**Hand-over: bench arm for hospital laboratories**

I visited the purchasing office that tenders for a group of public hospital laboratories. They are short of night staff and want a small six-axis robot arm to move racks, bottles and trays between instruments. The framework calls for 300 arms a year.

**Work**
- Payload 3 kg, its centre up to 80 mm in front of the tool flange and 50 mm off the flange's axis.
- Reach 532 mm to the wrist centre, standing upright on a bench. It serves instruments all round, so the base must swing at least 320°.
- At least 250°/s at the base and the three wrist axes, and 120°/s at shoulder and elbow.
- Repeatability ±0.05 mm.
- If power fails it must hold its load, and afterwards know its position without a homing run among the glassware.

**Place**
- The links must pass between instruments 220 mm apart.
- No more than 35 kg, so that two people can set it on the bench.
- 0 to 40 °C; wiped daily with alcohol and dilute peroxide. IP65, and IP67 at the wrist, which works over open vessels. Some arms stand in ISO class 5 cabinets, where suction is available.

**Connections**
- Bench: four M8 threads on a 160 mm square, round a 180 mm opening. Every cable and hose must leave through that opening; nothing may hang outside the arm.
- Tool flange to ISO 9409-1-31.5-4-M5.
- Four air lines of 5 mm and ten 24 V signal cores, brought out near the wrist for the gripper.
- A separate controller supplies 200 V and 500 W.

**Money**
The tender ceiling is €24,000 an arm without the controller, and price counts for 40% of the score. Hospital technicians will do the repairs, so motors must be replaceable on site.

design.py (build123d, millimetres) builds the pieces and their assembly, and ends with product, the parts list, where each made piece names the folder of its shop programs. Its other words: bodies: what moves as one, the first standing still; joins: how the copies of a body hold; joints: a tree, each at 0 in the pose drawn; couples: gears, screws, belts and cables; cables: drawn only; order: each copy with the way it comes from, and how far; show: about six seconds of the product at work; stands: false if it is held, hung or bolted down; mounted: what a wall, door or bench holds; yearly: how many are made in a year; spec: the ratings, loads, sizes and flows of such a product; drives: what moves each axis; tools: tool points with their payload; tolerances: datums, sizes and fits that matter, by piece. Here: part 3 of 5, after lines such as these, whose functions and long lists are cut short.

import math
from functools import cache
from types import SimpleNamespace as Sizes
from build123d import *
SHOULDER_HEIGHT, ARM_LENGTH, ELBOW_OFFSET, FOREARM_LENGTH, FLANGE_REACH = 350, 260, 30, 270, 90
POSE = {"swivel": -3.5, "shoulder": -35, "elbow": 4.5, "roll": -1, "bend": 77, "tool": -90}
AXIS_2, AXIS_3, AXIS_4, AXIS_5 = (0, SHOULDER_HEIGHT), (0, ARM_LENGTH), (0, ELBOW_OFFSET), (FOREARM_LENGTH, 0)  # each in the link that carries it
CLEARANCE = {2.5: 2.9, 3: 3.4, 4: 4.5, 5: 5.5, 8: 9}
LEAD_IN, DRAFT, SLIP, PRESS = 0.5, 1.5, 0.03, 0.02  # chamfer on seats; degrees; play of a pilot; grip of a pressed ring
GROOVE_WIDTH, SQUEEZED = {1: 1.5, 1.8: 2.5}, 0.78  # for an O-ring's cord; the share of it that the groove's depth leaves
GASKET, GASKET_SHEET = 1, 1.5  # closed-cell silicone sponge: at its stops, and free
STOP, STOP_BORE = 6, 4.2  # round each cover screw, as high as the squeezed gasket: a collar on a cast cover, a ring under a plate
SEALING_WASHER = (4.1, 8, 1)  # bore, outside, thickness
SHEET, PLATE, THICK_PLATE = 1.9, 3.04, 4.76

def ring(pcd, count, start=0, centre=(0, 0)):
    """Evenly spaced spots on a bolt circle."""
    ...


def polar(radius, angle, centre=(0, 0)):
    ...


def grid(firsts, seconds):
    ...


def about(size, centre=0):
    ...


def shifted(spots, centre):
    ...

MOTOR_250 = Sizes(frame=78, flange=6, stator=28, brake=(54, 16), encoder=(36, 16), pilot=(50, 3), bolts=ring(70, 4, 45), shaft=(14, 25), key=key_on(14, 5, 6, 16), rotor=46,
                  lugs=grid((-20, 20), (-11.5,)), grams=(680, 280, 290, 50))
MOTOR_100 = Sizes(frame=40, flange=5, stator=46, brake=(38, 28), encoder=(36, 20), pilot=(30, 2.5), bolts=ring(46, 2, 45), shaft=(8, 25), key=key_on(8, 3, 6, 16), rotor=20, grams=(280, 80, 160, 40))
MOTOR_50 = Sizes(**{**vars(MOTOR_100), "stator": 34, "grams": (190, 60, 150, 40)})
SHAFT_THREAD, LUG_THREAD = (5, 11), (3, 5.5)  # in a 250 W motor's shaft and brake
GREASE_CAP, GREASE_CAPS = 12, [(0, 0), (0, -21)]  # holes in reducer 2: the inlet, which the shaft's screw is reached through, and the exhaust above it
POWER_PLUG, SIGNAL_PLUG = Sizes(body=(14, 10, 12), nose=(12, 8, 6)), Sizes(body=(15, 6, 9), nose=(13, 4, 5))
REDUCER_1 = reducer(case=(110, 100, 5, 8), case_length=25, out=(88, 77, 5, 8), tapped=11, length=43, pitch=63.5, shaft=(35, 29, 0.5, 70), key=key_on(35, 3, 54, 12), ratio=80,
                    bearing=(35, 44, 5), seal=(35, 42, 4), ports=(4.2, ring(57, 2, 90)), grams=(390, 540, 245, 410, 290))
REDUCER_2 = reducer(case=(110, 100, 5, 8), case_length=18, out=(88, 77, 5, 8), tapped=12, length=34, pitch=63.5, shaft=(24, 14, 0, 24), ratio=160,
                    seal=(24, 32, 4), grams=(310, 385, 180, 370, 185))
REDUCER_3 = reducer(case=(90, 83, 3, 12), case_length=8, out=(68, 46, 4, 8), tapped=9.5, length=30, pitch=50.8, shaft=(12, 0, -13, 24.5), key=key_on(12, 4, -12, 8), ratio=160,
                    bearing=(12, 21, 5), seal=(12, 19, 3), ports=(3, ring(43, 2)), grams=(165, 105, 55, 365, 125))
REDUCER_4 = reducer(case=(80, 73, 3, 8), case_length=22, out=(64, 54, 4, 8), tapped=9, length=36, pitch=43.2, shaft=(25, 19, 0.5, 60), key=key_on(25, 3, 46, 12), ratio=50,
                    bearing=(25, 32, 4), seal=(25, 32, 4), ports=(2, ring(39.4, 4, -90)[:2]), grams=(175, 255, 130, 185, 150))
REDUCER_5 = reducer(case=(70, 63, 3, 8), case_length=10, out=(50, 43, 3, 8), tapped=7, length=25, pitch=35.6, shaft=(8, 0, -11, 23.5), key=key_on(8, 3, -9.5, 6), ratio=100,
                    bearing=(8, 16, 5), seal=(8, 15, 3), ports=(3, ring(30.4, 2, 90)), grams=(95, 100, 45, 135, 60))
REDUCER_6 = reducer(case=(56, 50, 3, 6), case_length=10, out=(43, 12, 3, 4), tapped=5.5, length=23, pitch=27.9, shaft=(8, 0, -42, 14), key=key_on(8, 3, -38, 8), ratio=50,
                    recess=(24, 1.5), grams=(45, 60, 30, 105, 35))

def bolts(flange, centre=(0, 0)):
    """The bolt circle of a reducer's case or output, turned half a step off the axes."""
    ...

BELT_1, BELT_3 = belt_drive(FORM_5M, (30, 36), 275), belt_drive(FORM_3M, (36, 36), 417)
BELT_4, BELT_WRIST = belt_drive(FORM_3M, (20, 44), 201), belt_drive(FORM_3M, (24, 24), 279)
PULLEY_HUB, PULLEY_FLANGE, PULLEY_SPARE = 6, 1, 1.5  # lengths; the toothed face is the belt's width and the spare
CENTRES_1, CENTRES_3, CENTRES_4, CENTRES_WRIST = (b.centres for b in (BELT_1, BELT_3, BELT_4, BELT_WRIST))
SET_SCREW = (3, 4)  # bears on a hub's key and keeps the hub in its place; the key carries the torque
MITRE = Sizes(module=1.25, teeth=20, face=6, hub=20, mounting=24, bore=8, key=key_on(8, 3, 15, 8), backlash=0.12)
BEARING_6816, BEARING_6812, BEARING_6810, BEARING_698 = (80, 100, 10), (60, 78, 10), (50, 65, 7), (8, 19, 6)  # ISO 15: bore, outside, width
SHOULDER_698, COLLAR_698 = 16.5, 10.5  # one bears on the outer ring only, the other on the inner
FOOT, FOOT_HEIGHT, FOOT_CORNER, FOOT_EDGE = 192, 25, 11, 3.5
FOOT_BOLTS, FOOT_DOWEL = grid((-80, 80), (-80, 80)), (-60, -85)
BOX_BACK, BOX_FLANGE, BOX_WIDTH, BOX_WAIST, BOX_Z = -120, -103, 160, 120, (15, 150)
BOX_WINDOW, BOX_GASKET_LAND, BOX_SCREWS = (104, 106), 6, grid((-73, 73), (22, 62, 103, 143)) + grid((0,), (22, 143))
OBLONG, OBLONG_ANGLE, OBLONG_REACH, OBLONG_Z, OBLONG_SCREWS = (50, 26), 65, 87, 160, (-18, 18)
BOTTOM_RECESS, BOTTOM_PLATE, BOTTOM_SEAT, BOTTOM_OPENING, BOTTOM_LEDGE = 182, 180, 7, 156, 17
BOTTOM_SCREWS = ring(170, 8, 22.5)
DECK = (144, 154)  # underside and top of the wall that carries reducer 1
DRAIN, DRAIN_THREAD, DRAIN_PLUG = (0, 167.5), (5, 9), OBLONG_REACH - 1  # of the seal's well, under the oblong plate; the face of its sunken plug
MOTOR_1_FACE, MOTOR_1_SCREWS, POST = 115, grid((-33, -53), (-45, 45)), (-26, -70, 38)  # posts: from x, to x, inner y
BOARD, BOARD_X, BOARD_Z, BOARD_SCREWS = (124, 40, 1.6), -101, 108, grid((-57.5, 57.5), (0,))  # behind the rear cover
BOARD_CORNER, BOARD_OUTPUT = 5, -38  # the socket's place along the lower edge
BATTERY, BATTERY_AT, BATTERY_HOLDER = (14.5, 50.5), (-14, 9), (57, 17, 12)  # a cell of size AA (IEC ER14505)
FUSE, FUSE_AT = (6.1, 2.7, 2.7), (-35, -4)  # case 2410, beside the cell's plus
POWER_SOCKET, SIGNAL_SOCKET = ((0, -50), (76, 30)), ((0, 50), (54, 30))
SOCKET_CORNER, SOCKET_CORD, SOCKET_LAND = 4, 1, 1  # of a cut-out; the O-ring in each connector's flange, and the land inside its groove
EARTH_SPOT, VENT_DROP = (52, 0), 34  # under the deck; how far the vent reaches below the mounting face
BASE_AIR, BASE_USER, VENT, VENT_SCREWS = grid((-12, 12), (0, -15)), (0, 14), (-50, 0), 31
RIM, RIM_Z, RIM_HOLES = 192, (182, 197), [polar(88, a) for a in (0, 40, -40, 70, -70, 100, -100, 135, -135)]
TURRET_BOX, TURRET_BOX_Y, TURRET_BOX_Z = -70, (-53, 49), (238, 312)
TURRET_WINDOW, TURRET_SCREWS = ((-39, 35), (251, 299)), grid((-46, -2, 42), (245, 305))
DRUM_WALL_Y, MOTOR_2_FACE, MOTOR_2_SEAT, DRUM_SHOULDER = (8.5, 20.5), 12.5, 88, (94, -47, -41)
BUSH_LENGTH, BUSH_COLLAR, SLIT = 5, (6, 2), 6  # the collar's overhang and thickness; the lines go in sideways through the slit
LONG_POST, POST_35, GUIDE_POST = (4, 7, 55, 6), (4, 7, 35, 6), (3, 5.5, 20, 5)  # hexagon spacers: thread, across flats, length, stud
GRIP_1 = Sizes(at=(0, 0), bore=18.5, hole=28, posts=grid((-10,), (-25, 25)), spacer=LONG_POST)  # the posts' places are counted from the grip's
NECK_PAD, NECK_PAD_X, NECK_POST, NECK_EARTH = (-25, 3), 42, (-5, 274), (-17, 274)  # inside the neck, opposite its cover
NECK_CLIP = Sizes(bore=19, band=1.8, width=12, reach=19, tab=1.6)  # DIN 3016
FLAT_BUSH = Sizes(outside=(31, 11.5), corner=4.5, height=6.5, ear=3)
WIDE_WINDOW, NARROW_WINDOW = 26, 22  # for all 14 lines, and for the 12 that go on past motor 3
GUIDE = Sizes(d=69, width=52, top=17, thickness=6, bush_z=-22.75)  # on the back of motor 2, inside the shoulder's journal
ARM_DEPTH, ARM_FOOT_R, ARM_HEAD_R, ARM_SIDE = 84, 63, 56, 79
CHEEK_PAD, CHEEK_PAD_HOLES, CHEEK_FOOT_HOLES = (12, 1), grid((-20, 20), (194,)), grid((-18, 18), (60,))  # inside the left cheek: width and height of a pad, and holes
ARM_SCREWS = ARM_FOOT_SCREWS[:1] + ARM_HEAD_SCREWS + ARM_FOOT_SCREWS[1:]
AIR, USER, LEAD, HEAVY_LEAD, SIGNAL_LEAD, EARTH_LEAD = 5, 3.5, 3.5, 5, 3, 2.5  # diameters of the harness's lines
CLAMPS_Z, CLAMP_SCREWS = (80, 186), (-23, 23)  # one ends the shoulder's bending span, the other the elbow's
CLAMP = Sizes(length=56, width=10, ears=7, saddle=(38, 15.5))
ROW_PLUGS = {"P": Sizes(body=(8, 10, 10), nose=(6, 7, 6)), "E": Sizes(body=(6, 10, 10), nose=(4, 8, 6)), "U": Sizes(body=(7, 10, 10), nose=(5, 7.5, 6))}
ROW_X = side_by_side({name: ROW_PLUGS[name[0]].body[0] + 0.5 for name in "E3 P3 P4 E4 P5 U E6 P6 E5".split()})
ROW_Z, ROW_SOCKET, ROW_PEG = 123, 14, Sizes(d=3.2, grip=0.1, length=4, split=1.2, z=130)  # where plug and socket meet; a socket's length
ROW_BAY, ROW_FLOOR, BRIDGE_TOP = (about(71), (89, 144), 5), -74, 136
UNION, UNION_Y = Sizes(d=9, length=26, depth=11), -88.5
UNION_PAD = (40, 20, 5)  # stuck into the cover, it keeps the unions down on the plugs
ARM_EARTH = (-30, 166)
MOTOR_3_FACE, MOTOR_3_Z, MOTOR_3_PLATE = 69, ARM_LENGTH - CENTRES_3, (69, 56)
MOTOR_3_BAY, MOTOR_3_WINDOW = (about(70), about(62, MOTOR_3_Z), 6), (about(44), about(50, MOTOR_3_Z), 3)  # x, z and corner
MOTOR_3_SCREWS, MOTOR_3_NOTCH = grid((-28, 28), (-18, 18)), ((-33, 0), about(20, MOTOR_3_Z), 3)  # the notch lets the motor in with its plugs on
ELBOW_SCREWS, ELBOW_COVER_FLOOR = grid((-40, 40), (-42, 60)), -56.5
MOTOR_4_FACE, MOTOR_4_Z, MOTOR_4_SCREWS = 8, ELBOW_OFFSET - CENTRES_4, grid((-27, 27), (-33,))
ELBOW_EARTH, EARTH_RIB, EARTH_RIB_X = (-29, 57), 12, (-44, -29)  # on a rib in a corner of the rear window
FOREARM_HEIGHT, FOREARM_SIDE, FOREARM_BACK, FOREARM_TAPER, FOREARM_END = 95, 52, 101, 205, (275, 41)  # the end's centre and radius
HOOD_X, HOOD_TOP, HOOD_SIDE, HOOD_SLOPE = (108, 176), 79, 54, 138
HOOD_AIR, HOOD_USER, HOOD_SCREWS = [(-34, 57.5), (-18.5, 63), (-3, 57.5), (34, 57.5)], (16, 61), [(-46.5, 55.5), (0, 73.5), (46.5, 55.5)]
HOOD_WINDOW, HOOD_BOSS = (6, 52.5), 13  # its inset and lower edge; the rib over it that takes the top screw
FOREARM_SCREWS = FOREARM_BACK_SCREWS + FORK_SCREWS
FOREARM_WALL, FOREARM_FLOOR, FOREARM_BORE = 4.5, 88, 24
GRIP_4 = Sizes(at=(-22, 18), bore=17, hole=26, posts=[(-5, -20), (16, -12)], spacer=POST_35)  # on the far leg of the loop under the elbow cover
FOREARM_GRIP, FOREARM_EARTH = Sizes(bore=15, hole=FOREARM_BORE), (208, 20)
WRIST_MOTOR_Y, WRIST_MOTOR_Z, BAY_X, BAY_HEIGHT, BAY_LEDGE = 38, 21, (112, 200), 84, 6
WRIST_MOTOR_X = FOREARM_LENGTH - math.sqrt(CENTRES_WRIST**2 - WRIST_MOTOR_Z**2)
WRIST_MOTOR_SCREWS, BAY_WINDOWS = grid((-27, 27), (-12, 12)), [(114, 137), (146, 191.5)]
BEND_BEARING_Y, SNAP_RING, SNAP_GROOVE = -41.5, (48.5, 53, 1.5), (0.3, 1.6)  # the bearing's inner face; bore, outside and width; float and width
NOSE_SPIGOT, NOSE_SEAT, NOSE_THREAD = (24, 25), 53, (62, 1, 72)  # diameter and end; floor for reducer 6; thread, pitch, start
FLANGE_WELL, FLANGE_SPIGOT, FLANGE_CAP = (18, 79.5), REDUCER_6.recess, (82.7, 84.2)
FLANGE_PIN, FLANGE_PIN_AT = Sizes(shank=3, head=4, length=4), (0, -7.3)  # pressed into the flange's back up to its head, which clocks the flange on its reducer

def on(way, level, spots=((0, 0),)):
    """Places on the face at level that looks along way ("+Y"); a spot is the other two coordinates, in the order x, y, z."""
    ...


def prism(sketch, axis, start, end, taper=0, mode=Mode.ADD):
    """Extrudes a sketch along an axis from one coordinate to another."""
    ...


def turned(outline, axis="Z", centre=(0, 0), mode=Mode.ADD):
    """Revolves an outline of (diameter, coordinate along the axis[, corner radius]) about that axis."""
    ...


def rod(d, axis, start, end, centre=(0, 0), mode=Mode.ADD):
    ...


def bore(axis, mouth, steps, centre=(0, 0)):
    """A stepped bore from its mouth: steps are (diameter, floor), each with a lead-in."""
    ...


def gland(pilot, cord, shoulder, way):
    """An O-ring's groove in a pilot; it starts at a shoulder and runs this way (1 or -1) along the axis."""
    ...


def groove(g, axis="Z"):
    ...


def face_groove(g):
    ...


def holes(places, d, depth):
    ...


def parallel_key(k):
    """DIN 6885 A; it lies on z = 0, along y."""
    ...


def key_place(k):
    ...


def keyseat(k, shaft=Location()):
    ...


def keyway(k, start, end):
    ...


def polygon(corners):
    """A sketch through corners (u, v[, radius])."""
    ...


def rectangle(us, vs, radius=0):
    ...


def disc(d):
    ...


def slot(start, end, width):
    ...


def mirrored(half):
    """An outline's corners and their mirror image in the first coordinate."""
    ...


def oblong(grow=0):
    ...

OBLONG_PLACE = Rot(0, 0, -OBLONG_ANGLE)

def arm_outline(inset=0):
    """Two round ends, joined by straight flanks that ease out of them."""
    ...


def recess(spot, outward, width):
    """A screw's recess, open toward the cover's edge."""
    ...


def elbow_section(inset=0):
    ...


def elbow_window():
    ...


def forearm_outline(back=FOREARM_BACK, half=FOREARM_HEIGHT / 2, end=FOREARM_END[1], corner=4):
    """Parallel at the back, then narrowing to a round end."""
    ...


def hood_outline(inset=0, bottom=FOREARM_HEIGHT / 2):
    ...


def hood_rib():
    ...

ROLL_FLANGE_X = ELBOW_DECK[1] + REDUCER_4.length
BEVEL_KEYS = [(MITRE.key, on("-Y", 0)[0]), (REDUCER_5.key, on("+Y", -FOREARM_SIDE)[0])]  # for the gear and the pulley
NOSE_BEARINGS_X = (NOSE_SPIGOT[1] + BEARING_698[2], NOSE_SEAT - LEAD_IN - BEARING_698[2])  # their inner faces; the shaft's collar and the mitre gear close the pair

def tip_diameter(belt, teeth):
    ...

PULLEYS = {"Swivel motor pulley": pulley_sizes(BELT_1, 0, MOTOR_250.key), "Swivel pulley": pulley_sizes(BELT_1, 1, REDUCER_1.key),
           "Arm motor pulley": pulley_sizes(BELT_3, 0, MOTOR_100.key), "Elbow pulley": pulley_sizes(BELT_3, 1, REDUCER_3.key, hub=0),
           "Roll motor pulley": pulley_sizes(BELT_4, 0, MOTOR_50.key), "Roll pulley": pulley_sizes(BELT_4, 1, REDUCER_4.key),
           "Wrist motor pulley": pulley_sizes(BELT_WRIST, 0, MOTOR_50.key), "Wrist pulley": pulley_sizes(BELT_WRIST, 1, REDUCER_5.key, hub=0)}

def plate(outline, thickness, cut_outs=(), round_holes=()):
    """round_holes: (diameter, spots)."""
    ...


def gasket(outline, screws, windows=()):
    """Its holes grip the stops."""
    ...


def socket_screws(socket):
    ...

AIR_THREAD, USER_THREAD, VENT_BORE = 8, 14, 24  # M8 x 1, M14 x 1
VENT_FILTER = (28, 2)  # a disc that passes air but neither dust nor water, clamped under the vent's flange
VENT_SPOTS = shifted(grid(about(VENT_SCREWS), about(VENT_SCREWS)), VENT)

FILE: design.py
def make_oblong_plate():
    return plate(oblong(), SHEET, [], [(CLEARANCE[4], grid(OBLONG_SCREWS, (OBLONG_Z,)))])


def make_oblong_gasket():
    return gasket(oblong(), grid(OBLONG_SCREWS, (OBLONG_Z,)))


def turret_cover_outline():
    return rectangle(TURRET_BOX_Y, TURRET_BOX_Z, 7)


def make_turret_cover():
    return plate(turret_cover_outline(), PLATE, [], [(CLEARANCE[4], TURRET_SCREWS)])


def make_turret_gasket():
    return gasket(turret_cover_outline(), TURRET_SCREWS, [rectangle(*TURRET_WINDOW, 8)])


def gasket_window(inner, screws):
    with BuildSketch() as window:
        add(inner)
        with Locations(*screws):
            Circle(STOP / 2 + 3.5, mode=Mode.SUBTRACT)
    return window.sketch


def make_arm_gasket():
    return gasket(arm_outline(), ARM_SCREWS, [gasket_window(arm_outline(4.5), ARM_SCREWS)])


def make_elbow_gasket():
    return gasket(elbow_section(), ELBOW_SCREWS, [elbow_window()])


def make_forearm_gasket():
    inner = forearm_outline(FOREARM_BACK + 5, FOREARM_HEIGHT / 2 - 5, FOREARM_END[1] - 5)
    return gasket(forearm_outline(), FOREARM_SCREWS, [gasket_window(inner, FOREARM_SCREWS)])


def make_outlet_plate():
    return plate(hood_outline(bottom=FOREARM_HEIGHT / 2 + 0.3), PLATE, [], [(CLEARANCE[4], HOOD_SCREWS), (AIR_THREAD, HOOD_AIR), (USER_THREAD, [HOOD_USER])])


def make_outlet_gasket():
    return gasket(hood_outline(bottom=FOREARM_HEIGHT / 2 + 0.3), HOOD_SCREWS, [hood_outline(*HOOD_WINDOW) - hood_rib()])


def motor_plate(outline, motor, slots, posts=()):
    # Slides in its slots to tension the belt, with the motor's axis as its origin
    return plate(outline, THICK_PLATE, slots, [(motor.pilot[0] + 0.3, [(0, 0)]), (4, [*motor.bolts, *posts])])


def belt_slots(screws, pull):
    return [slot(polar(1.2, pull, s), polar(-1.2, pull, s), CLEARANCE[4]) for s in screws]


SWIVEL_PLATE_POSTS = shifted(GRIP_1.posts, (CENTRES_1, 0))
ROLL_PLATE_POSTS = shifted(shifted(GRIP_4.posts, GRIP_4.at), (0, -MOTOR_4_Z))


def make_swivel_motor_plate():
    (x, y), side = SWIVEL_PLATE_POSTS[1], MOTOR_1_SCREWS[-1][1] + 6.5
    half = [(y - 6, 31, 3), (y - 6, x + 6, 5), (y + 6, x + 6, 5), (side, 30, 5), (side, -6, 5), (32, -33, 5)]
    outline = polygon([(u, v, radius) for v, u, radius in mirrored(half)])
    return motor_plate(outline, MOTOR_250, belt_slots(shifted(MOTOR_1_SCREWS, (CENTRES_1, 0)), 0), SWIVEL_PLATE_POSTS)


def make_elbow_motor_plate():
    return motor_plate(rectangle(*map(about, MOTOR_3_PLATE), MOTOR_3_BAY[2]), MOTOR_100, belt_slots(MOTOR_3_SCREWS, 90))


def make_roll_motor_plate():
    (_, low), (y, z) = ROLL_PLATE_POSTS
    outline = polygon([(33, -22, 6), (33, -3, 4), (22, 5, 4), (22, 22, 4), (y + 12, 22, 4), (y + 5, z + 6, 5), (y - 5, z + 6, 5), (-33, low + 5, 5), (-33, -22, 6)])
    return motor_plate(outline, MOTOR_50, belt_slots(shifted(MOTOR_4_SCREWS, (0, -MOTOR_4_Z)), 90), ROLL_PLATE_POSTS)


def make_wrist_motor_plate():
    open_slots = [slot((x - math.copysign(1, x), z), (1.5 * x, z), CLEARANCE[3]) for x, z in WRIST_MOTOR_SCREWS]
    return motor_plate(rectangle(about(60), about(41), 4), MOTOR_50, open_slots)


def harness_bracket(grip):
    # The harness's centre is its origin, and the slit lies opposite the posts
    away = sum(math.degrees(math.atan2(-v, -u)) for u, v in grip.posts) / len(grip.posts)
    opening = disc(grip.hole) + slot((0, 0), polar(grip.hole, away), SLIT)
    return plate(disc(grip.hole + 8) + [slot((0, 0), post, 11) for post in grip.posts], THICK_PLATE, [opening], [(CLEARANCE[4], grip.posts)])


def make_swivel_bracket():
    return harness_bracket(GRIP_1)


def make_roll_bracket():
    return harness_bracket(GRIP_4)


# ---------------------------------------------------------------- cable clamp, guide and board
def clamp_profile():
    (saddle, height), (window, clear) = CLAMP.saddle, FLAT_BUSH.outside
    return polygon(mirrored([(window / 2, clear, FLAT_BUSH.corner), (window / 2, 0), (CLAMP.length / 2, 0), (CLAMP.length / 2, CLAMP.ears, 1), (saddle / 2, CLAMP.ears, 0.5), (saddle / 2, height, 3)]))


def flat_bush_outline(wider=0, higher=0):
    return rectangle(about(FLAT_BUSH.outside[0] + wider), about(FLAT_BUSH.outside[1] + higher), FLAT_BUSH.corner)


def make_cable_clamp():
    with BuildPart() as clamp:
        prism(clamp_profile(), "Y", *about(CLAMP.width))
        holes(on("+Z", CLAMP.ears, grid(CLAMP_SCREWS, (0,))), CLEARANCE[3], CLAMP.ears)
    return clamp.part


GUIDE_SCREWS = [(x, -y) for x, y in MOTOR_250.lugs]


def make_cable_guide():
    """Hides the end of motor 2 from the harness, and holds this where its bending span begins."""
    outline = disc(GUIDE.d) & rectangle(about(GUIDE.width), (-GUIDE.d, GUIDE.top), 5)
    opening = Pos(0, GUIDE.bush_z) * flat_bush_outline() + rectangle(about(SLIT), (-GUIDE.d, GUIDE.bush_z))
    return plate(outline, GUIDE.thickness, [opening], [(CLEARANCE[3], GUIDE_SCREWS)])


def make_battery_board():
    return plate(rectangle(about(BOARD[0]), about(BOARD[1]), BOARD_CORNER), BOARD[2], [], [(3.2, BOARD_SCREWS)])


# ---------------------------------------------------------------- bought parts
CAP_HEADS, HEX_HEADS = {2.5: (4.5, 2), 3: (5.5, 2.5), 4: (7, 3), 5: (8.5, 4), 8: (13, 6)}, {4: (7, 2.8), 5: (8, 3.5), 6: (10, 4)}


def hexagon(flats, start, end, mode=Mode.ADD):
    with BuildSketch() as shape:
        RegularPolygon(flats / 2, 6, major_radius=False)
    prism(shape.sketch, "Z", start, end, mode=mode)


@cache
def screw(standard):
    """A cap screw, hexagon bolt or set screw by its name, such as "ISO4762 M4x12"."""
    d, length = (float(size) for size in standard.split(" M")[1].split("x"))
    with BuildPart() as part:
        turned([(0, -length), (0.77 * d, -length), (d, 0.12 * d - length), (d, 0), (0, 0)])
        if standard.startswith("ISO4762"):
            rod(CAP_HEADS[d][0], "Z", 0, d)
            hexagon(CAP_HEADS[d][1], 0.45 * d, d, Mode.SUBTRACT)
        elif standard.startswith("ISO4017"):
            hexagon(HEX_HEADS[d][0], 0, HEX_HEADS[d][1])
        else:
            hexagon(d / 2, -0.65 * d, 0, Mode.SUBTRACT)
    return part.part


def tube(bore_d, outside, start, end, mode=Mode.ADD):
    return turned([(bore_d, start), (outside, start), (outside, end), (bore_d, end)], mode=mode)


@cache
def washer(bore_d, outside, thickness):
    with BuildPart() as part:
        tube(bore_d, outside, 0, thickness)
    return part.part


def plug_places(m):
    """Where the power plug and the encoder plug sit on a motor. The flat motor has its power socket in its back."""
    power = on("-Z", -m.stator, [(m.frame / 2 - 6, 0)])[0] * Rot(0, 0, 90) if m is MOTOR_250 else on("-X", -m.frame / 2, [(0, 7 - m.stator)])[0]
    return power, on("-X", 2 - m.encoder[0] / 2, [(0, -m.stator - m.brake[1] - 7.5)])[0]


def plug_nose(kind, grip=0):
    """One corner is cut, so that it goes in one way only."""
    u, v = kind.nose[0] / 2 + grip, kind.nose[1] / 2 + grip
    return polygon([(-u, -v), (u, -v), (u, v - 2), (u - 2, v), (-u, v)])


def motor_plug(kind):
    with BuildPart() as plug:
        prism(rectangle(about(kind.body[0]), about(kind.body[1]), 1), "Z", 0, kind.body[2])
        prism(plug_nose(kind, PRESS), "Z", -kind.nose[2], 0)
    return plug.part


def row_socket(kind):
    """Its mouth lies on z = 0, its split peg points to -y."""
    with BuildPart() as socket:
        prism(rectangle(about(kind.body[0]), about(kind.body[1]), 1), "Z", -ROW_SOCKET, 0)
        prism(plug_nose(kind), "Z", -kind.nose[2], 0, mode=Mode.SUBTRACT)
        d, root = ROW_PEG.d + ROW_PEG.grip, -kind.body[1] / 2
        turned([(0, root), (d, root), (d, root - ROW_PEG.length + 1), (d - 0.8, root - ROW_PEG.length), (0, root - ROW_PEG.length)], "Y", (0, ROW_Z - ROW_PEG.z))
        prism(rectangle(about(ROW_PEG.split), about(2 * d, ROW_Z - ROW_PEG.z)), "Y", root - ROW_PEG.length, root, mode=Mode.SUBTRACT)
    return socket.part


def motor_stator(m):
    with BuildPart() as stator:
        prism(disc(m.frame) if m is MOTOR_250 else rectangle(about(m.frame), about(m.frame), m.frame / 8), "Z", -m.stator, 0)
        rod(m.pilot[0] - SLIP, "Z", 0, m.pilot[1])
        for spot in ring(2 * math.hypot(*m.bolts[0]), 4, 45):
            prism(recess(spot, math.degrees(math.atan2(spot[1], spot[0])), 8), "Z", -m.stator, -m.flange, mode=Mode.SUBTRACT)
        holes(on("+Z", 0, m.bolts), CLEARANCE[4], m.flange)
        rod(m.shaft[0] + 0.06, "Z", -m.stator, m.pilot[1], mode=Mode.SUBTRACT)
        rod(m.rotor + 0.8, "Z", 5.8 - m.stator, -6.8, mode=Mode.SUBTRACT)
        extrude(plug_places(m)[0] * plug_nose(POWER_PLUG), -POWER_PLUG.nose[2], mode=Mode.SUBTRACT)
    return stator.part


def motor_rotor(m):
    with BuildPart() as rotor:
        turned([(0, -m.stator - m.brake[1] - 8), (m.shaft[0], -m.stator - m.brake[1] - 8), (m.shaft[0], m.shaft[1] - 0.5), (m.shaft[0] - 1, m.shaft[1]), (0, m.shaft[1])])
        rod(m.rotor, "Z", 6 - m.stator, -7)
        rod(m.brake[0] - 10, "Z", -m.stator - 9, -m.stator - 5)  # the brake's disc
        keyseat(m.key)
        if m is MOTOR_250:
            holes(on("+Z", m.shaft[1]), *SHAFT_THREAD)
    return rotor.part


def motor_brake(m):
    with BuildPart() as brake:
        tube(m.shaft[0] + 1, m.brake[0], -m.stator - m.brake[1], -m.stator)
        rod(m.brake[0] - 8, "Z", -m.stator - 9.2, -m.stator - 4.8, mode=Mode.SUBTRACT)
        if m is MOTOR_250:
            holes(on("-Z", -m.stator - m.brake[1], m.lugs), *LUG_THREAD)
    return brake.part


def motor_encoder(m):
    front, socket = -m.stator - m.brake[1], plug_places(m)[1]
    with BuildPart() as encoder:
        turned([(0, front - m.encoder[1]), (m.encoder[0], front - m.encoder[1], 3), (m.encoder[0], front), (m.shaft[0] + 1, front), (m.shaft[0] + 1, front - 9), (0, front - 9)])
        extrude(socket * plug_nose(SIGNAL_PLUG), -SIGNAL_PLUG.nose[2], mode=Mode.SUBTRACT)
        extrude(socket * rectangle(about(m.encoder[0]), about(SIGNAL_PLUG.body[1] + 0.4)), 3, mode=Mode.SUBTRACT)
    return encoder.part


def gear_sizes(g):
    """The inside of a strain wave unit: flange, input cover, raceway, end wall and output face; a hub holds a shaft seal, a web and an input bearing."""
    face, flange, housing = g.length - g.recess[1], max(2.5, g.case_length / 4), g.bearing[2] + 1.5 if g.bearing else 2.5
    wall = g.tapped + 1 if g.out[1] < g.pitch else max(3, housing)
    race = min((g.pitch + 4 + g.case[1] - g.case[2]) / 2, g.out[0] - 1)
    rings = [sizes for sizes in (g.seal, g.bearing) if sizes]
    return Sizes(flange=flange, cover=max(flange, housing), race=race, face=face, cup=face - wall - 0.5, ridge=min(2, g.case_length / 7),
                 hub=sum(width for *_, width in rings) + 1, hub_d=max((big for _, big, _ in rings), default=0) + 4)


def input_seat(g, mouth, way):
    """For an input bearing; its shoulder touches the outer ring only."""
    d, big, width = g.bearing
    rod(big, "Z", mouth, mouth + way * width, mode=Mode.SUBTRACT)
    rod((d + big) / 2, "Z", mouth, mouth + way * (width + 0.5), mode=Mode.SUBTRACT)


def input_seal_seats(g):
    """The back of each shaft seal, and the way to the grease. A hollow shaft comes out at both ends; a solid one ends in a blind seat."""
    s = gear_sizes(g)
    return [(0, 1)] * bool(g.seal) + [(s.cup + 0.5 + s.hub, -1)] * bool(g.bearing and g.shaft[1])


def seal_seat(g, back, way):
    rod(g.seal[1], "Z", back, back + way * g.seal[2], mode=Mode.SUBTRACT)


def case_gland(g):
    return gland(g.case[0], 1, gear_sizes(g).flange + 1, 1)


def spline_gland(g):
    return gland(g.out[0], 1, g.length - 2, -1)


def face_gland(g):
    """Outside the bolt circle of an output whose pilot is too short for a groove."""
    return Sizes(root=g.out[0] - 4, cord=1, ends=(g.length - SQUEEZED, g.length))


def case_holes(g):
    holes(on("+Z", g.case_length, bolts(g.case)), CLEARANCE[g.case[2]], g.case_length)


def flexspline(g):
    s, hole = gear_sizes(g), (g.shaft[0] if g.seal else COLLAR_698) + 1
    with BuildPart() as part:
        turned([(hole, 0), (g.case[0] - SLIP - 0.6, 0), (g.case[0] - SLIP, 0.3), (g.case[0] - SLIP, s.flange), (g.pitch, s.flange), (g.pitch, s.cup), (g.pitch - 1.6, s.cup),
                (g.pitch - 1.6, s.cover), (hole, s.cover)])
        case_holes(g)
        if g.seal:
            tube(hole, s.hub_d, 0, s.hub)
            seal_seat(g, *input_seal_seats(g)[0])
        if g.bearing:
            input_seat(g, s.hub, -1)
            holes(on("+Z", s.cover, g.ports[1]), g.ports[0], s.cover)
    return part.part


def raceway(g, play):
    s = gear_sizes(g)
    middle = (s.flange + g.case_length) / 2
    return [(s.race + play, s.flange + 0.4 * (play < 0)), (s.race + play, middle - s.ridge), (s.race + play + 2 * s.ridge, middle), (s.race + play, middle + s.ridge), (s.race + play, g.case_length + 0.4 * (play < 0))]


def roller_outer_ring(g):
    with BuildPart() as part:
        d, sealed_on = g.case[0] - SLIP, g in (REDUCER_1, REDUCER_4)  # these two pass a seal's lip, and have a lead-in for it
        turned(raceway(g, 0.03) + [(d - 1.2, g.case_length), (d, g.case_length - 1.5), (d, gear_sizes(g).flange)] if sealed_on else
               raceway(g, 0.03) + [(d, g.case_length), (d, gear_sizes(g).flange)])
        if sealed_on:
            groove(case_gland(g))
        case_holes(g)
    return part.part


def roller_inner_ring(g):
    """With its crossed rollers as a ridge."""
    with BuildPart() as part:
        turned(raceway(g, -0.03) + [(g.pitch + 2, g.case_length + 0.4), (g.pitch + 2, gear_sizes(g).flange + 0.4)])
    return part.part


def circular_spline(g):
    s, d = gear_sizes(g), g.out[0] - SLIP
    far_seal = input_seal_seats(g)[1:]
    through = g.shaft[0] + 1 if far_seal else 0
    with BuildPart() as part:
        turned([(g.pitch + 0.3, g.case_length + 0.4), (d, g.case_length + 0.4), (d, g.length - 1), (d - 0.8, g.length), (through, g.length), (through, s.cup + 0.5), (g.pitch + 0.3, s.cup + 0.5)])
        for back, way in far_seal:
            tube(through, s.hub_d, g.length, back)
            seal_seat(g, back, way)
        if g.bearing:
            input_seat(g, s.cup + 0.5, 1)
        if g is REDUCER_6:
            rod(g.recess[0], "Z", s.face, g.length, mode=Mode.SUBTRACT)
            bore("Z", s.face, [(FLANGE_PIN.head, s.face - FLANGE_PIN.length - LEAD_IN)], FLANGE_PIN_AT)
        if g in (REDUCER_3, REDUCER_5):
            groove(spline_gland(g))
        if g is REDUCER_2:
            face_groove(face_gland(g))
            holes(on("+Z", g.length, GREASE_CAPS), GREASE_CAP, g.length - s.cup)
        holes(on("+Z", s.face, bolts(g.out)), g.out[2], g.tapped)
    return part.part


def wave_generator(g):
    s = gear_sizes(g)
    d, hollow, start, end = g.shaft
    with BuildPart() as part:
        tube(hollow, d, start, end)
        tube(d, g.pitch - 1.8, s.cup - min(8, s.cup - g.case_length + 1), s.cup - 0.5)
        if g.bearing:
            tube(d, d + 2, s.hub, s.cup + 0.5)
        if g is REDUCER_6:  # the collar stands on the nose's outer bearing and sets the cam's depth
            tube(d, COLLAR_698, NOSE_BEARINGS_X[1] + BEARING_698[2] - NOSE_SEAT, s.cup - 0.5)
        if g is REDUCER_2:  # keyed to the motor's shaft, and screwed to its end
            floor = MOTOR_2_FACE + MOTOR_250.shaft[1] - DRUM_WALL_Y[1]
            keyway(MOTOR_250.key, start, floor)
            tube(CLEARANCE[SHAFT_THREAD[0]], d, floor, end)
        else:
            keyseat(g.key)
    return part.part


def grease_cap():
    """Its flange stops on the reducer's face."""
    with BuildPart() as cap:
        rod(GREASE_CAP + 0.3, "Z", gear_sizes(REDUCER_2).cup + 0.5, REDUCER_2.length)
        rod(GREASE_CAP + 4, "Z", REDUCER_2.length, REDUCER_2.length + 1.5)
    return cap.part


def diamond_pin(p):
    """Its head stands on z = 0 and bears on two lands along x, so that it clocks a piece without fighting that piece's pilot."""
    d = p.head - SLIP / 2
    with BuildPart() as pin:
        turned([(0, -p.length), (p.shank - 2 * LEAD_IN, -p.length), (p.shank, LEAD_IN - p.length), (p.shank, 0), (d, 0), (d, p.length - LEAD_IN), (d - 2 * LEAD_IN, p.length), (0, p.length)])
        prism(disc(2 * d) - polygon([(0.7 * d, 0), (0, 0.48 * d), (-0.7 * d, 0), (0, -0.48 * d)]), "Z", 0, p.length, mode=Mode.SUBTRACT)
    return pin.part


def snap_ring():
    with BuildPart() as part:
        tube(*SNAP_RING[:2], 0, SNAP_RING[2])
        prism(rectangle((0, SNAP_RING[1]), about(3)), "Z", 0, SNAP_RING[2], mode=Mode.SUBTRACT)
    return part.part


def flange_cap():
    """Closes the well over the tool flange's screws."""
    with BuildPart() as cap:
        rod(FLANGE_WELL[0] + 0.3, "X", *FLANGE_CAP)
    return cap.part


def harness_bush(grip):
    """Its collar stands on z = 0, on the side away from the harness's pull."""
    collar, d = grip.hole + BUSH_COLLAR[0], grip.hole + 0.3
    with BuildPart() as bush:
        turned([(grip.bore, -BUSH_LENGTH), (d, -BUSH_LENGTH), (d, 0), (collar, 0), (collar, BUSH_COLLAR[1]), (grip.bore, BUSH_COLLAR[1])])
    return bush.part


def flat_bush(window, length):
    """Likewise; its collar has an ear at each end."""
    with BuildPart() as bush:
        prism(flat_bush_outline(0.3, 0.3), "Z", -length, 0)
        prism(flat_bush_outline(2 * FLAT_BUSH.ear), "Z", 0, BUSH_COLLAR[1])
        prism(rectangle(about(window), about(FLAT_BUSH.height), 2), "Z", -length, BUSH_COLLAR[1], mode=Mode.SUBTRACT)
    return bush.part


POST_THREAD = 8


def harness_post(spacer):
    """Its stud stands up from z = 0."""
    d, flats, length, stud = spacer
    with BuildPart() as post:
        hexagon(flats, -length, 0)
        rod(d, "Z", 0, stud)
        holes(on("-Z", -length), d, POST_THREAD)
    return post.part


def neck_clip():
    """Its tab lies on z = 0."""
    c = NECK_CLIP
    centre = (-c.reach, c.bore / 2 + c.band)
    with BuildPart() as clip:
        rod(c.bore + 2 * c.band, "Y", *about(c.width), centre)
        prism(rectangle((-c.reach, c.width / 2), about(c.width)), "Z", 0, c.tab)
        rod(c.bore, "Y", *about(c.width), centre, Mode.SUBTRACT)
        holes(on("+Z", c.tab), CLEARANCE[4], c.tab)
    return clip.part


def bearing_ring(sizes, outer):
    d, big, width = sizes
    step = 0.16 * (big - d)
    with BuildPart() as part:
        if sizes == BEARING_698:
            tube(*((d + 2 * step + 0.1, big) if outer else (d, d + 2 * step)), 0, width)
        else:
            tube(*((big - 2 * step, big) if outer else (d, d + 2 * step)), 0, width)
            with Locations((0, 0, width / 2)):  # the row of balls
                Torus((d + big) / 4, 0.15 * (big - d) + 0.03 * outer, mode=Mode.SUBTRACT if outer else Mode.ADD)
    return part.part


def lip_seal(sizes):
    """Its back lies on z = 0; the lip is at the open side."""
    d, big, width = sizes[0], sizes[1] + 0.2, sizes[2]  # its rubber skin is oversize
    wall = min(1.2, (big - d) / 7)
    with BuildPart() as part:
        turned([(d + wall, 0), (big, 0), (big, width), (big - 2 * wall, width), (big - 2 * wall, wall), (d + 3 * wall, wall), (d + 2 * wall, width - 0.5), (d, width - 0.5), (d, width - 1.5)])
    return part.part


def belt_outline(belt, grow):
    small, large = (tip_diameter(belt, teeth) / 2 + grow for teeth in belt.teeth)
    angle, far = math.degrees(math.acos((small - large) / belt.centres)), (belt.centres, 0)
    with BuildSketch() as outline:
        with BuildLine():
            for side in (-1, 1):
                Line(polar(small, side * angle), polar(large, side * angle, far))
            ThreePointArc(polar(small, angle), (-small, 0), polar(small, -angle))
            ThreePointArc(polar(large, angle, far), polar(large, 0, far), polar(large, -angle, far))
        make_face()
    return outline.sketch


def timing_belt(belt):
    # Only its back is drawn; its teeth lie in the pulleys' grooves
    with BuildPart() as part:
        prism(belt_outline(belt, 0.02 + 0.4 * belt.pitch) - belt_outline(belt, 0.02), "Z", 0, belt.width)
    return part.part


MITRE_SCREW_Z = MITRE.mounting - 4.5


@cache
def mitre_gear():
    """Straight teeth; the cones' apex is the origin."""
    m, radius = MITRE.module, MITRE.module * MITRE.teeth / 2
    cone, half = radius * math.sqrt(2), math.sqrt(0.5)
    inner, base_circle, involute = 1 - MITRE.face / cone, cone * math.cos(math.radians(20)), lambda a: math.tan(a) - a
    back = lambda v, scale=1: (2 * scale * (radius + v * half), scale * (radius - v * half))
    flank = []
    for v in (-1.25 * m, -0.8 * m, -0.4 * m, 0, 0.4 * m, 0.8 * m, 1.3 * m):
        turn = (math.pi * m + MITRE.backlash * 2) / (4 * cone) + involute(math.acos(min(1, base_circle / (cone + v)))) - involute(math.radians(20))
        flank.append(((cone + v) * math.sin(turn), (cone + v) * math.cos(turn) - cone))
    with BuildPart() as gap:
        loft([Plane((radius * scale, 0, radius * scale), (0, 1, 0), (-1, 0, -1)) * polygon([(u * scale, v * scale) for u, v in mirrored(flank)]) for scale in (inner - 0.06, 1.06)], ruled=True)
    with BuildPart() as gear:
        turned([(MITRE.bore, back(-2 * m, inner)[1]), back(-2 * m, inner), back(m, inner), back(m), back(-2 * m), (MITRE.hub, back(-2 * m)[1]), (MITRE.hub, MITRE.mounting), (MITRE.bore, MITRE.mounting)])
        with PolarLocations(0, MITRE.teeth):
            add(gap.part, mode=Mode.SUBTRACT)
        keyway(MITRE.key, 0, MITRE.mounting)
        holes(on("+X", MITRE.hub / 2, [(0, MITRE_SCREW_Z)]), SET_SCREW[0], MITRE.hub / 2 - MITRE.key.top)
    return gear.part


def round_cut_out(socket_sizes, margin):
    return rectangle(*(about(size + 2 * margin) for size in socket_sizes[1]), SOCKET_CORNER + margin)


def socket_ring_path(socket_sizes):
    return round_cut_out(socket_sizes, SOCKET_LAND + GROOVE_WIDTH[SOCKET_CORD] / 2).wire()


def socket_ring(socket_sizes):
    """A round O-ring, as it lies in the groove of a rectangular connector."""
    path = Pos(0, 0, SQUEEZED * SOCKET_CORD / 2) * socket_ring_path(socket_sizes)
    with BuildPart() as part:
        sweep(Plane(path @ 0, z_dir=path % 0) * disc(SOCKET_CORD), path)
    return part.part


def panel_socket(socket_sizes):
    """A rectangular connector with potted contacts; its flange lies on the plate's outer face, z = 0, and has a groove for the O-ring."""
    width, depth = socket_sizes[1]
    ears = grid(about(width + 16), (0,))
    with BuildPart() as part:
        prism(rectangle(about(width - 0.6), about(depth - 0.6), 4), "Z", -18, 0)
        prism(rectangle(about(width + 8), about(depth + 7), 7) + slot(*ears, 11), "Z", 0, 3)
        prism(rectangle(about(width + 6), about(depth + 5), 6), "Z", 3, 17)
        prism(rectangle(about(width + 1), about(depth), 4), "Z", 6, 17, mode=Mode.SUBTRACT)
        prism(rectangle((-width / 2 - 1, 4 - width / 2), about(4)), "Z", 6, 15)  # key
        channel = round_cut_out(socket_sizes, SOCKET_LAND + GROOVE_WIDTH[SOCKET_CORD]) - round_cut_out(socket_sizes, SOCKET_LAND)
        prism(channel, "Z", 0, SQUEEZED * SOCKET_CORD, mode=Mode.SUBTRACT)
        holes(on("+Z", 3, ears), CLEARANCE[3], 3)
    return part.part


def vent_fitting():
    with BuildPart() as part:
        prism(rectangle(about(40), about(40), 2), "Z", 0, 3)
        turned([(0, 3), *[(d, z + dz) for z in range(3, 38, 7) for d, dz in ((31, 0), (31, 2), (33, 3), (33, 6))], (0, 37)])
        rod(VENT_BORE, "Z", 0, 37, mode=Mode.SUBTRACT)
        rod(VENT_FILTER[0], "Z", 0, VENT_FILTER[1], mode=Mode.SUBTRACT)
        holes(on("+Z", 3, grid(about(VENT_SCREWS), about(VENT_SCREWS))), CLEARANCE[3], 3)
    return part.part


def vent_filter():
    with BuildPart() as part:
        rod(VENT_FILTER[0], "Z", 0, VENT_FILTER[1])
    return part.part


FITTING_TAIL, USER_TAIL = 11, 10
USER_GLAND = Sizes(root=15, cord=SOCKET_CORD, ends=(0, SQUEEZED * SOCKET_CORD))  # under the user connector's collar


@cache
def air_fitting():
    """Push-in outside; inside, a barb for the harness's 5 x 3 tube."""
    with BuildPart() as part:
        hexagon(10, 0, 6)
        turned([(0, -FITTING_TAIL), (2.9, -FITTING_TAIL), (3.8, 3 - FITTING_TAIL), (3.1, 3 - FITTING_TAIL), (3.1, -PLATE - 0.4), (AIR_THREAD, -PLATE - 0.4), (AIR_THREAD, 0), (8.5, 6), (8.5, 8), (0, 8)])
        turned([(0, -FITTING_TAIL), (2.2, -FITTING_TAIL), (2.2, -2), (AIR, -2), (AIR, 8), (0, 8)], mode=Mode.SUBTRACT)
    return part.part


@cache
def air_union():
    """Push-in at both ends."""
    end, stop = UNION.length / 2, UNION.length / 2 - UNION.depth
    with BuildPart() as part:
        turned([(d, side * z) for side in (1, -1) for d, z in [(3, stop), (AIR, stop), (AIR, end), (UNION.d - 1.5, end), (UNION.d - 1.5, end - 2), (UNION.d, end - 2)][::side]])
    return part.part

def union_pad():
    with BuildPart() as pad:
        prism(rectangle(about(UNION_PAD[0]), about(UNION_PAD[1])), "Y", 0, UNION_PAD[2])
    return pad.part


@cache
def user_connector():
    """A feed-through with potted contacts, so that it is tight without a plug; the harness plugs into its back."""
    with BuildPart() as part:
        turned([(0, -USER_TAIL), (11, -USER_TAIL), (11, -PLATE - 0.4), (USER_THREAD, -PLATE - 0.4), (USER_THREAD, 0), (19, 0), (19, 2.5), (15, 2.5), (15, 9), (12, 9), (12, 4), (0, 4)])
        face_groove(USER_GLAND)
        holes(on("+Z", 4, ring(8.5, 9) + ring(3.2, 3)), 1, 3)
        extrude(USER_BACK * user_nose(), -USER_NOSE[1], mode=Mode.SUBTRACT)
    return part.part


USER_BACK, USER_PLUG, USER_NOSE = on("-Z", -USER_TAIL)[0], (10, 9), (8, 4)  # diameter and height


def user_nose(grip=0):
    d = USER_NOSE[0] + 2 * grip
    return disc(d) - rectangle((d / 2 - 1.2, d), about(1.5 - 2 * grip))


@cache
def user_plug():
    with BuildPart() as plug:
        rod(USER_PLUG[0], "Z", 0, USER_PLUG[1])
        prism(user_nose(PRESS), "Z", -USER_NOSE[1], 0)
    return plug.part


LUG_SHEET, LUG_END = 0.8, (14, 0, 2.1)


@cache
def earth_lug():
    with BuildPart() as part:
        prism(disc(8) + rectangle((0, 13), about(4)) - disc(4.3), "Z", 0, LUG_SHEET)
        rod(4, "X", 7, LUG_END[0], LUG_END[1:])
    return part.part


def battery_holder():
    length, width, height = BATTERY_HOLDER
    with BuildPart() as part:
        prism(rectangle(about(length), about(width), 1), "Z", 0, height)
        rod(BATTERY[0], "X", *about(BATTERY[1]), (0, 1.2 + BATTERY[0] / 2), Mode.SUBTRACT)
        prism(rectangle(about(BATTERY[1]), about(BATTERY[0])), "Z", 1.2 + BATTERY[0] / 2, height, mode=Mode.SUBTRACT)
    return part.part


def battery_fuse():
    with BuildPart() as part:
        prism(rectangle(about(FUSE[0]), about(FUSE[1])), "Z", 0, FUSE[2])
    return part.part


def battery():
    with BuildPart() as part:
        rod(BATTERY[0], "X", *about(BATTERY[1]), (0, 1.2 + BATTERY[0] / 2))
    return part.part


BASE = Pos(0, 0, VENT_DROP)  # the bench has an opening for the connectors
TURRET = BASE * Rot(0, 0, POSE["swivel"])
ARM = TURRET * Pos(0, 0, SHOULDER_HEIGHT) * Rot(0, POSE["shoulder"], 0)
ELBOW = ARM * Pos(0, 0, ARM_LENGTH) * Rot(0, POSE["elbow"], 0)
FOREARM = ELBOW * Pos(0, 0, ELBOW_OFFSET) * Rot(POSE["roll"], 0, 0)
WRIST = FOREARM * Pos(FOREARM_LENGTH, 0, 0) * Rot(0, POSE["bend"], 0)
FLANGE = WRIST * Rot(POSE["tool"], 0, 0)


def at(link, way, coordinate, spot=(0, 0)):
    return link * on(way, coordinate, [spot])[0]


def each(link, way, coordinate, spots):
    return [link * place for place in on(way, coordinate, spots)]


# Each reducer: its sizes, the place of its case, that of its circular spline, and the bodies that carry these two.
GEARS = {
    "Swivel": Sizes(g=REDUCER_1, size=25, case=at(TURRET, "-Z", RIM_Z[1]), spline=at(BASE, "-Z", RIM_Z[1]), bodies=("turret", "base")),
    "Shoulder": Sizes(g=REDUCER_2, size=25, case=at(TURRET, "+Y", DRUM_WALL_Y[1], AXIS_2), spline=at(ARM, "+Y", DRUM_WALL_Y[1]), bodies=("turret", "lower arm")),
    "Elbow": Sizes(g=REDUCER_3, size=20, case=at(ARM, "-Y", ARM_SIDE, AXIS_3), spline=at(ELBOW, "-Y", ARM_SIDE), bodies=("lower arm", "elbow housing")),
    "Roll": Sizes(g=REDUCER_4, size=17, case=at(FOREARM, "-X", ROLL_FLANGE_X), spline=at(ELBOW, "-X", ROLL_FLANGE_X, AXIS_4), bodies=("forearm", "elbow housing")),
    "Bend": Sizes(g=REDUCER_5, size=14, case=at(FOREARM, "-Y", FOREARM_SIDE, AXIS_5), spline=at(WRIST, "-Y", FOREARM_SIDE), bodies=("forearm", "wrist")),
    "Tool": Sizes(g=REDUCER_6, size=11, case=at(WRIST, "+X", NOSE_SEAT), spline=at(FLANGE, "+X", NOSE_SEAT), bodies=("wrist", "flange")),
}
# Each motor: its sizes, watts, brake torque, place, the body that carries it, and how far its pulley stands out.
MOTORS = {
    "Swivel": Sizes(m=MOTOR_250, watts=250, brake=1.27, place=at(BASE, "+Z", MOTOR_1_FACE, (-CENTRES_1, 0)), body="base", pulley=11.5),
    "Shoulder": Sizes(m=MOTOR_250, watts=250, brake=1.27, place=at(TURRET, "+Y", MOTOR_2_FACE, AXIS_2), body="turret"),
    "Elbow": Sizes(m=MOTOR_100, watts=100, brake=0.32, place=at(ARM, "+Y", MOTOR_3_FACE, (0, MOTOR_3_Z)), body="lower arm", pulley=14),
    "Roll": Sizes(m=MOTOR_50, watts=50, brake=0.16, place=at(ELBOW, "+X", MOTOR_4_FACE, (0, MOTOR_4_Z)) * Rot(0, 0, 180), body="elbow housing", pulley=11),
    "Bend": Sizes(m=MOTOR_50, watts=50, brake=0.16, place=at(FOREARM, "+Y", WRIST_MOTOR_Y, (WRIST_MOTOR_X, WRIST_MOTOR_Z)), body="forearm", pulley=15.5),
    "Tool": Sizes(m=MOTOR_50, watts=50, brake=0.16, place=at(FOREARM, "-Y", -WRIST_MOTOR_Y, (WRIST_MOTOR_X, -WRIST_MOTOR_Z)), body="forearm", pulley=15.5),
}
MITRE_1, MITRE_2 = at(WRIST, "-Y", 0), at(WRIST, "+X", 0) * Rot(0, 0, 180 / MITRE.teeth)
INPUTS = {"Swivel": GEARS["Swivel"].spline, "Shoulder": GEARS["Shoulder"].case, "Elbow": GEARS["Elbow"].case, "Roll": GEARS["Roll"].spline, "Bend": GEARS["Bend"].case,
          "Tool": MITRE_2 * Pos(0, 0, NOSE_SEAT)}
# Each belt: its sizes, its pulleys' copies, and the shaft of the driven one.
BELTS = {
    "Swivel": Sizes(belt=BELT_1, pulleys=("Swivel motor pulley-1", "Swivel pulley-1"), shaft=INPUTS["Swivel"]),
    "Elbow": Sizes(belt=BELT_3, pulleys=("Arm motor pulley-1", "Elbow pulley-1"), shaft=INPUTS["Elbow"]),
    "Roll": Sizes(belt=BELT_4, pulleys=("Roll motor pulley-1", "Roll pulley-1"), shaft=INPUTS["Roll"]),
    "Bend": Sizes(belt=BELT_WRIST, pulleys=("Wrist motor pulley-1", "Wrist pulley-1"), shaft=INPUTS["Bend"]),
    "Tool": Sizes(belt=BELT_WRIST, pulleys=("Wrist motor pulley-2", "Wrist pulley-2"), shaft=WRIST * BEVEL_KEYS[1][1]),
}
# Each hub: its key's copy and sizes, then its shaft's place, copy and body.
KEYS = {
    **{f"{axis} motor": (copy, MOTORS[axis].m.key, MOTORS[axis].place, f"{axis} motor rotor-1", f"{axis.lower()} motor")
       for axis, copy in zip(MOTORS, ("Large motor key-1", "Large motor key-2", "Motor key-1", "Motor key-2", "Motor key-3", "Motor key-4"))},
    **{f"{axis} pulley": (copy, GEARS[axis].g.key, INPUTS[axis], f"{axis} wave generator-1", f"{axis.lower()} input")
       for axis, copy in zip(BELTS, ("Hollow shaft key-1", "Elbow key-1", "Hollow shaft key-2", "Wrist key-1"))},
    "Tool pulley": ("Wrist key-2", REDUCER_5.key, BELTS["Tool"].shaft, "Bevel shaft-1", "bevel shaft"),
    "Driving mitre": ("Mitre key-1", MITRE.key, MITRE_1, "Bevel shaft-1", "bevel shaft"),
    "Driven mitre": ("Mitre key-2", REDUCER_6.key, INPUTS["Tool"], "Tool wave generator-1", "tool input"),
}


def keys(piece):
    return [shaft * key_place(k) * parallel_key(k) for copy, k, shaft, *_ in KEYS.values() if copy[:-2] == piece]


def input_bearings(axis, outer):
    """One in the flexspline's cover, one in the circular spline's end wall."""
    g = GEARS[axis].g
    s = gear_sizes(g)
    return [INPUTS[axis] * Pos(0, 0, z) * bearing_ring(g.bearing, outer) for z in (s.hub - g.bearing[2], s.cup + 0.5)]


def input_seals(axis):
    g = GEARS[axis].g
    return [INPUTS[axis] * on("+Z" if way > 0 else "-Z", back)[0] * lip_seal(g.seal) for back, way in input_seal_seats(g)]


def motor_pulley(axis):
    return MOTORS[axis].place * Pos(0, 0, MOTORS[axis].pulley)


def driven_pulley(axis):
    """Its flange is on the other side of the belt from the motor pulley's."""
    shaft, flange = BELTS[axis].shaft, motor_pulley(axis) * Pos(0, 0, 2 * PULLEY_FLANGE + BELTS[axis].belt.width + PULLEY_SPARE)
    return shaft * Pos(0, 0, (shaft.inverse() * flange).position.Z)


def belt_place(axis):
    start = motor_pulley(axis) * Pos(0, 0, PULLEY_FLANGE + PULLEY_SPARE / 2)
    toward = (start.inverse() * driven_pulley(axis)).position
    return start * Rot(0, 0, math.degrees(math.atan2(toward.Y, toward.X)))


def set_screw(hub, place, z):
    _, key, _, _, body = KEYS[hub]
    return ("ISO4026 M{}x{}".format(*SET_SCREW), body, [at(place, "+X", key.top + SET_SCREW[1], (0, z))])


def pulley_screw(axis, driven):
    return set_screw(f"{axis} {('motor', 'pulley')[driven]}", (motor_pulley, driven_pulley)[driven](axis), PULLEYS[BELTS[axis].pulleys[driven][:-2]].screw_z)


def case_screws(axis, length, from_flange=False):
    g = GEARS[axis]
    places = each(g.case, "-Z", 0, bolts(g.g.case)) if from_flange else each(g.case, "+Z", g.g.case_length, bolts(g.g.case))
    return (f"ISO4762 M{g.g.case[2]}x{length}", g.bodies[0], places)


def spline_screws(axis, length, wall):
    g = GEARS[axis]
    return (f"ISO4762 M{g.g.out[2]}x{length}", g.bodies[1], each(g.spline, "+Z", gear_sizes(g.g).face + wall, bolts(g.g.out)))


def motor_screws(axis, length):
    motor = MOTORS[axis]
    return (f"ISO4762 M4x{length}", motor.body, each(motor.place, "-Z", -motor.m.flange, motor.m.bolts))


def both_sides(link, coordinate, spots):
    return each(link, "+Y", coordinate, spots) + each(link, "-Y", -coordinate, spots)


PLATE_Z = BOTTOM_SEAT - GASKET - PLATE  # outer face of the connector plate
OUTLET_X = HOOD_X[1] + GASKET + PLATE
BOARD_PLACE = BASE * Location(Plane((BOARD_X, 0, BOARD_Z), x_dir=(0, -1, 0), z_dir=(-1, 0, 0)))
FOOT_WASHER, SPRING_WASHER, EARTH_WASHER, GEAR_SPACER = (8.4, 16, 1.6), (8.1, 14.8, 2), (4.3, 8, 0.5), (8.1, 11, 1)  # bore, outside, thickness
PULLEY_SPACER = (*GEAR_SPACER[:2], 1.5)  # with the gear's spacer it locates the bevel shaft both ways
NOSE_SPACER = (*GEAR_SPACER[:2], NOSE_BEARINGS_X[1] - NOSE_BEARINGS_X[0])  # between the inner rings, so that the gear goes home without loading the balls
# Each link up to the forearm has an earth screw of its own. Its name: the body, and the seat, turned the way that the lug points
EARTHS = {"Earth screw": ("base", at(BASE, "-Z", DECK[0], EARTH_SPOT) * Rot(0, 0, 90)), "Turret earth screw": ("turret", at(TURRET, "-X", NECK_PAD_X, NECK_EARTH) * Rot(0, 0, -90)),
          "Arm earth screw": ("lower arm", at(ARM, "-Y", -ARM_SIDE, ARM_EARTH) * Rot(0, 0, -90)), "Elbow earth screw": ("elbow housing", at(ELBOW, "-X", EARTH_RIB_X[0], ELBOW_EARTH) * Rot(0, 0, 30)),
          "Forearm earth screw": ("forearm", at(FOREARM, "-Y", -FOREARM_SIDE, FOREARM_EARTH) * Rot(0, 0, 180))}
LUGS = {body: seat * Pos(0, 0, EARTH_WASHER[2]) for body, seat in EARTHS.values()}
LUGS["onward"] = LUGS["lower arm"] * Pos(0, 0, LUG_SHEET) * Rot(0, 0, 100)  # the upper harness has a lug of its own on the lower arm's screw
# In line with the grip, in the face of the motor plate that its posts stand on; z points into the plate.
POST_FEET = {"Swivel": at(BASE, "+Z", MOTOR_1_FACE, GRIP_1.at), "Roll": at(ELBOW, "+X", MOTOR_4_FACE, GRIP_4.at)}
GRIPS = {"Swivel": GRIP_1, "Roll": GRIP_4}


def posts(axis):
    return [POST_FEET[axis] * Pos(*spot) * harness_post(GRIPS[axis].spacer) for spot in GRIPS[axis].posts]


def bracket_place(axis):
    return POST_FEET[axis] * Pos(0, 0, -GRIPS[axis].spacer[2] - THICK_PLATE)


FLIP = Rot(180, 0, 0)
# Name: sizes, place, the copy that holds it, and that copy's body.
BUSHES = {"Swivel bush": (GRIP_1, bracket_place("Swivel") * FLIP, "Swivel bracket-1", "base"), "Elbow bush": (GRIP_4, bracket_place("Roll") * FLIP, "Roll bracket-1", "elbow housing"),
          "Roll bush": (FOREARM_GRIP, at(FOREARM, "+X", FOREARM_FLOOR), "Forearm-1", "forearm")}
CLIP_X = NECK_PAD_X - POST_35[2]
CLIP_PLACE = at(TURRET, "-X", CLIP_X, NECK_POST)
BRAKE_2_Y = MOTOR_2_FACE - MOTOR_250.stator - MOTOR_250.brake[1]
GUIDE_Y, DRUM_CENTRE = BRAKE_2_Y - GUIDE_POST[2], TURRET * Pos(0, 0, SHOULDER_HEIGHT)
CLAMP_BUSH_Y, ROW_Y = -ARM_SIDE - FLAT_BUSH.outside[1] / 2, ROW_FLOOR - ROW_PLUGS["P"].body[1] / 2
# Name: window and length, place, the copy that holds it, that copy's body, and how.
FLAT_BUSHES = {"Guide bush": ((WIDE_WINDOW, GUIDE.thickness), at(DRUM_CENTRE, "+Y", GUIDE_Y, (0, GUIDE.bush_z)), "Cable guide-1", "turret", "press"),
               "Lower clamp bush": ((WIDE_WINDOW, CLAMP.width), at(ARM, "+Z", CLAMPS_Z[0] + CLAMP.width / 2, (0, CLAMP_BUSH_Y)), "Cable clamp-1", "lower arm", "clamp"),
               "Upper clamp bush": ((NARROW_WINDOW, CLAMP.width), at(ARM, "-Z", CLAMPS_Z[1] - CLAMP.width / 2, (0, CLAMP_BUSH_Y)), "Cable clamp-2", "lower arm", "clamp")}
ROW_PLACES = {kind: [at(ARM, "-Z", ROW_Z, (x, ROW_Y)) for name, x in ROW_X.items() if name[0] == kind] for kind in ROW_PLUGS}
# Name: standard, the body that carries them, places. Those outside the covers are stainless; the mounting bolts and those inside are blackened high-tensile steel.
SCREWS = {
    "Mounting bolt": ("ISO4762 M8x40", "base", each(BASE, "+Z", FOOT_HEIGHT + FOOT_WASHER[2] + SPRING_WASHER[2], FOOT_BOLTS)),
    "Connector plate screw": ("ISO4017 M4x10", "base", each(BASE, "-Z", PLATE_Z, BOTTOM_SCREWS)),
    "Connector screw": ("ISO4762 M3x6", "base", each(BASE, "-Z", PLATE_Z - 3, VENT_SPOTS + socket_screws(POWER_SOCKET) + socket_screws(SIGNAL_SOCKET))),
    "Rear cover screw": ("ISO4017 M4x12", "base", each(BASE, "-X", BOX_BACK - GASKET - PLATE, BOX_SCREWS)),
    "Oblong plate screw": ("ISO4017 M4x10", "base", each(BASE * OBLONG_PLACE, "+X", OBLONG_REACH + GASKET + SHEET + SEALING_WASHER[2], grid(OBLONG_SCREWS, (OBLONG_Z,)))),
    "Drain plug": ("ISO4026 M5x6", "base", each(BASE * OBLONG_PLACE, "+X", DRAIN_PLUG, [DRAIN])),
    **{name: ("ISO4762 M4x8", body, [LUGS["onward" if body == "lower arm" else body] * Pos(0, 0, LUG_SHEET)]) for name, (body, _) in EARTHS.items()},
    "Clamp screw": ("ISO4762 M3x12", "lower arm", each(ARM, "-Y", -ARM_SIDE - CLAMP.ears, [(x, z) for z in CLAMPS_Z for x in CLAMP_SCREWS])),
    "Guide screw": ("ISO4762 M3x12", "turret", each(DRUM_CENTRE, "-Y", GUIDE_Y - GUIDE.thickness, GUIDE_SCREWS)),
    "Neck clip screw": ("ISO4762 M4x8", "turret", [CLIP_PLACE * Pos(0, 0, NECK_CLIP.tab)]),
    "Cheek plug": ("ISO4026 M4x6", "lower arm", each(ARM, "+Y", ARM_SIDE, CHEEK_PAD_HOLES + CHEEK_FOOT_HOLES)),
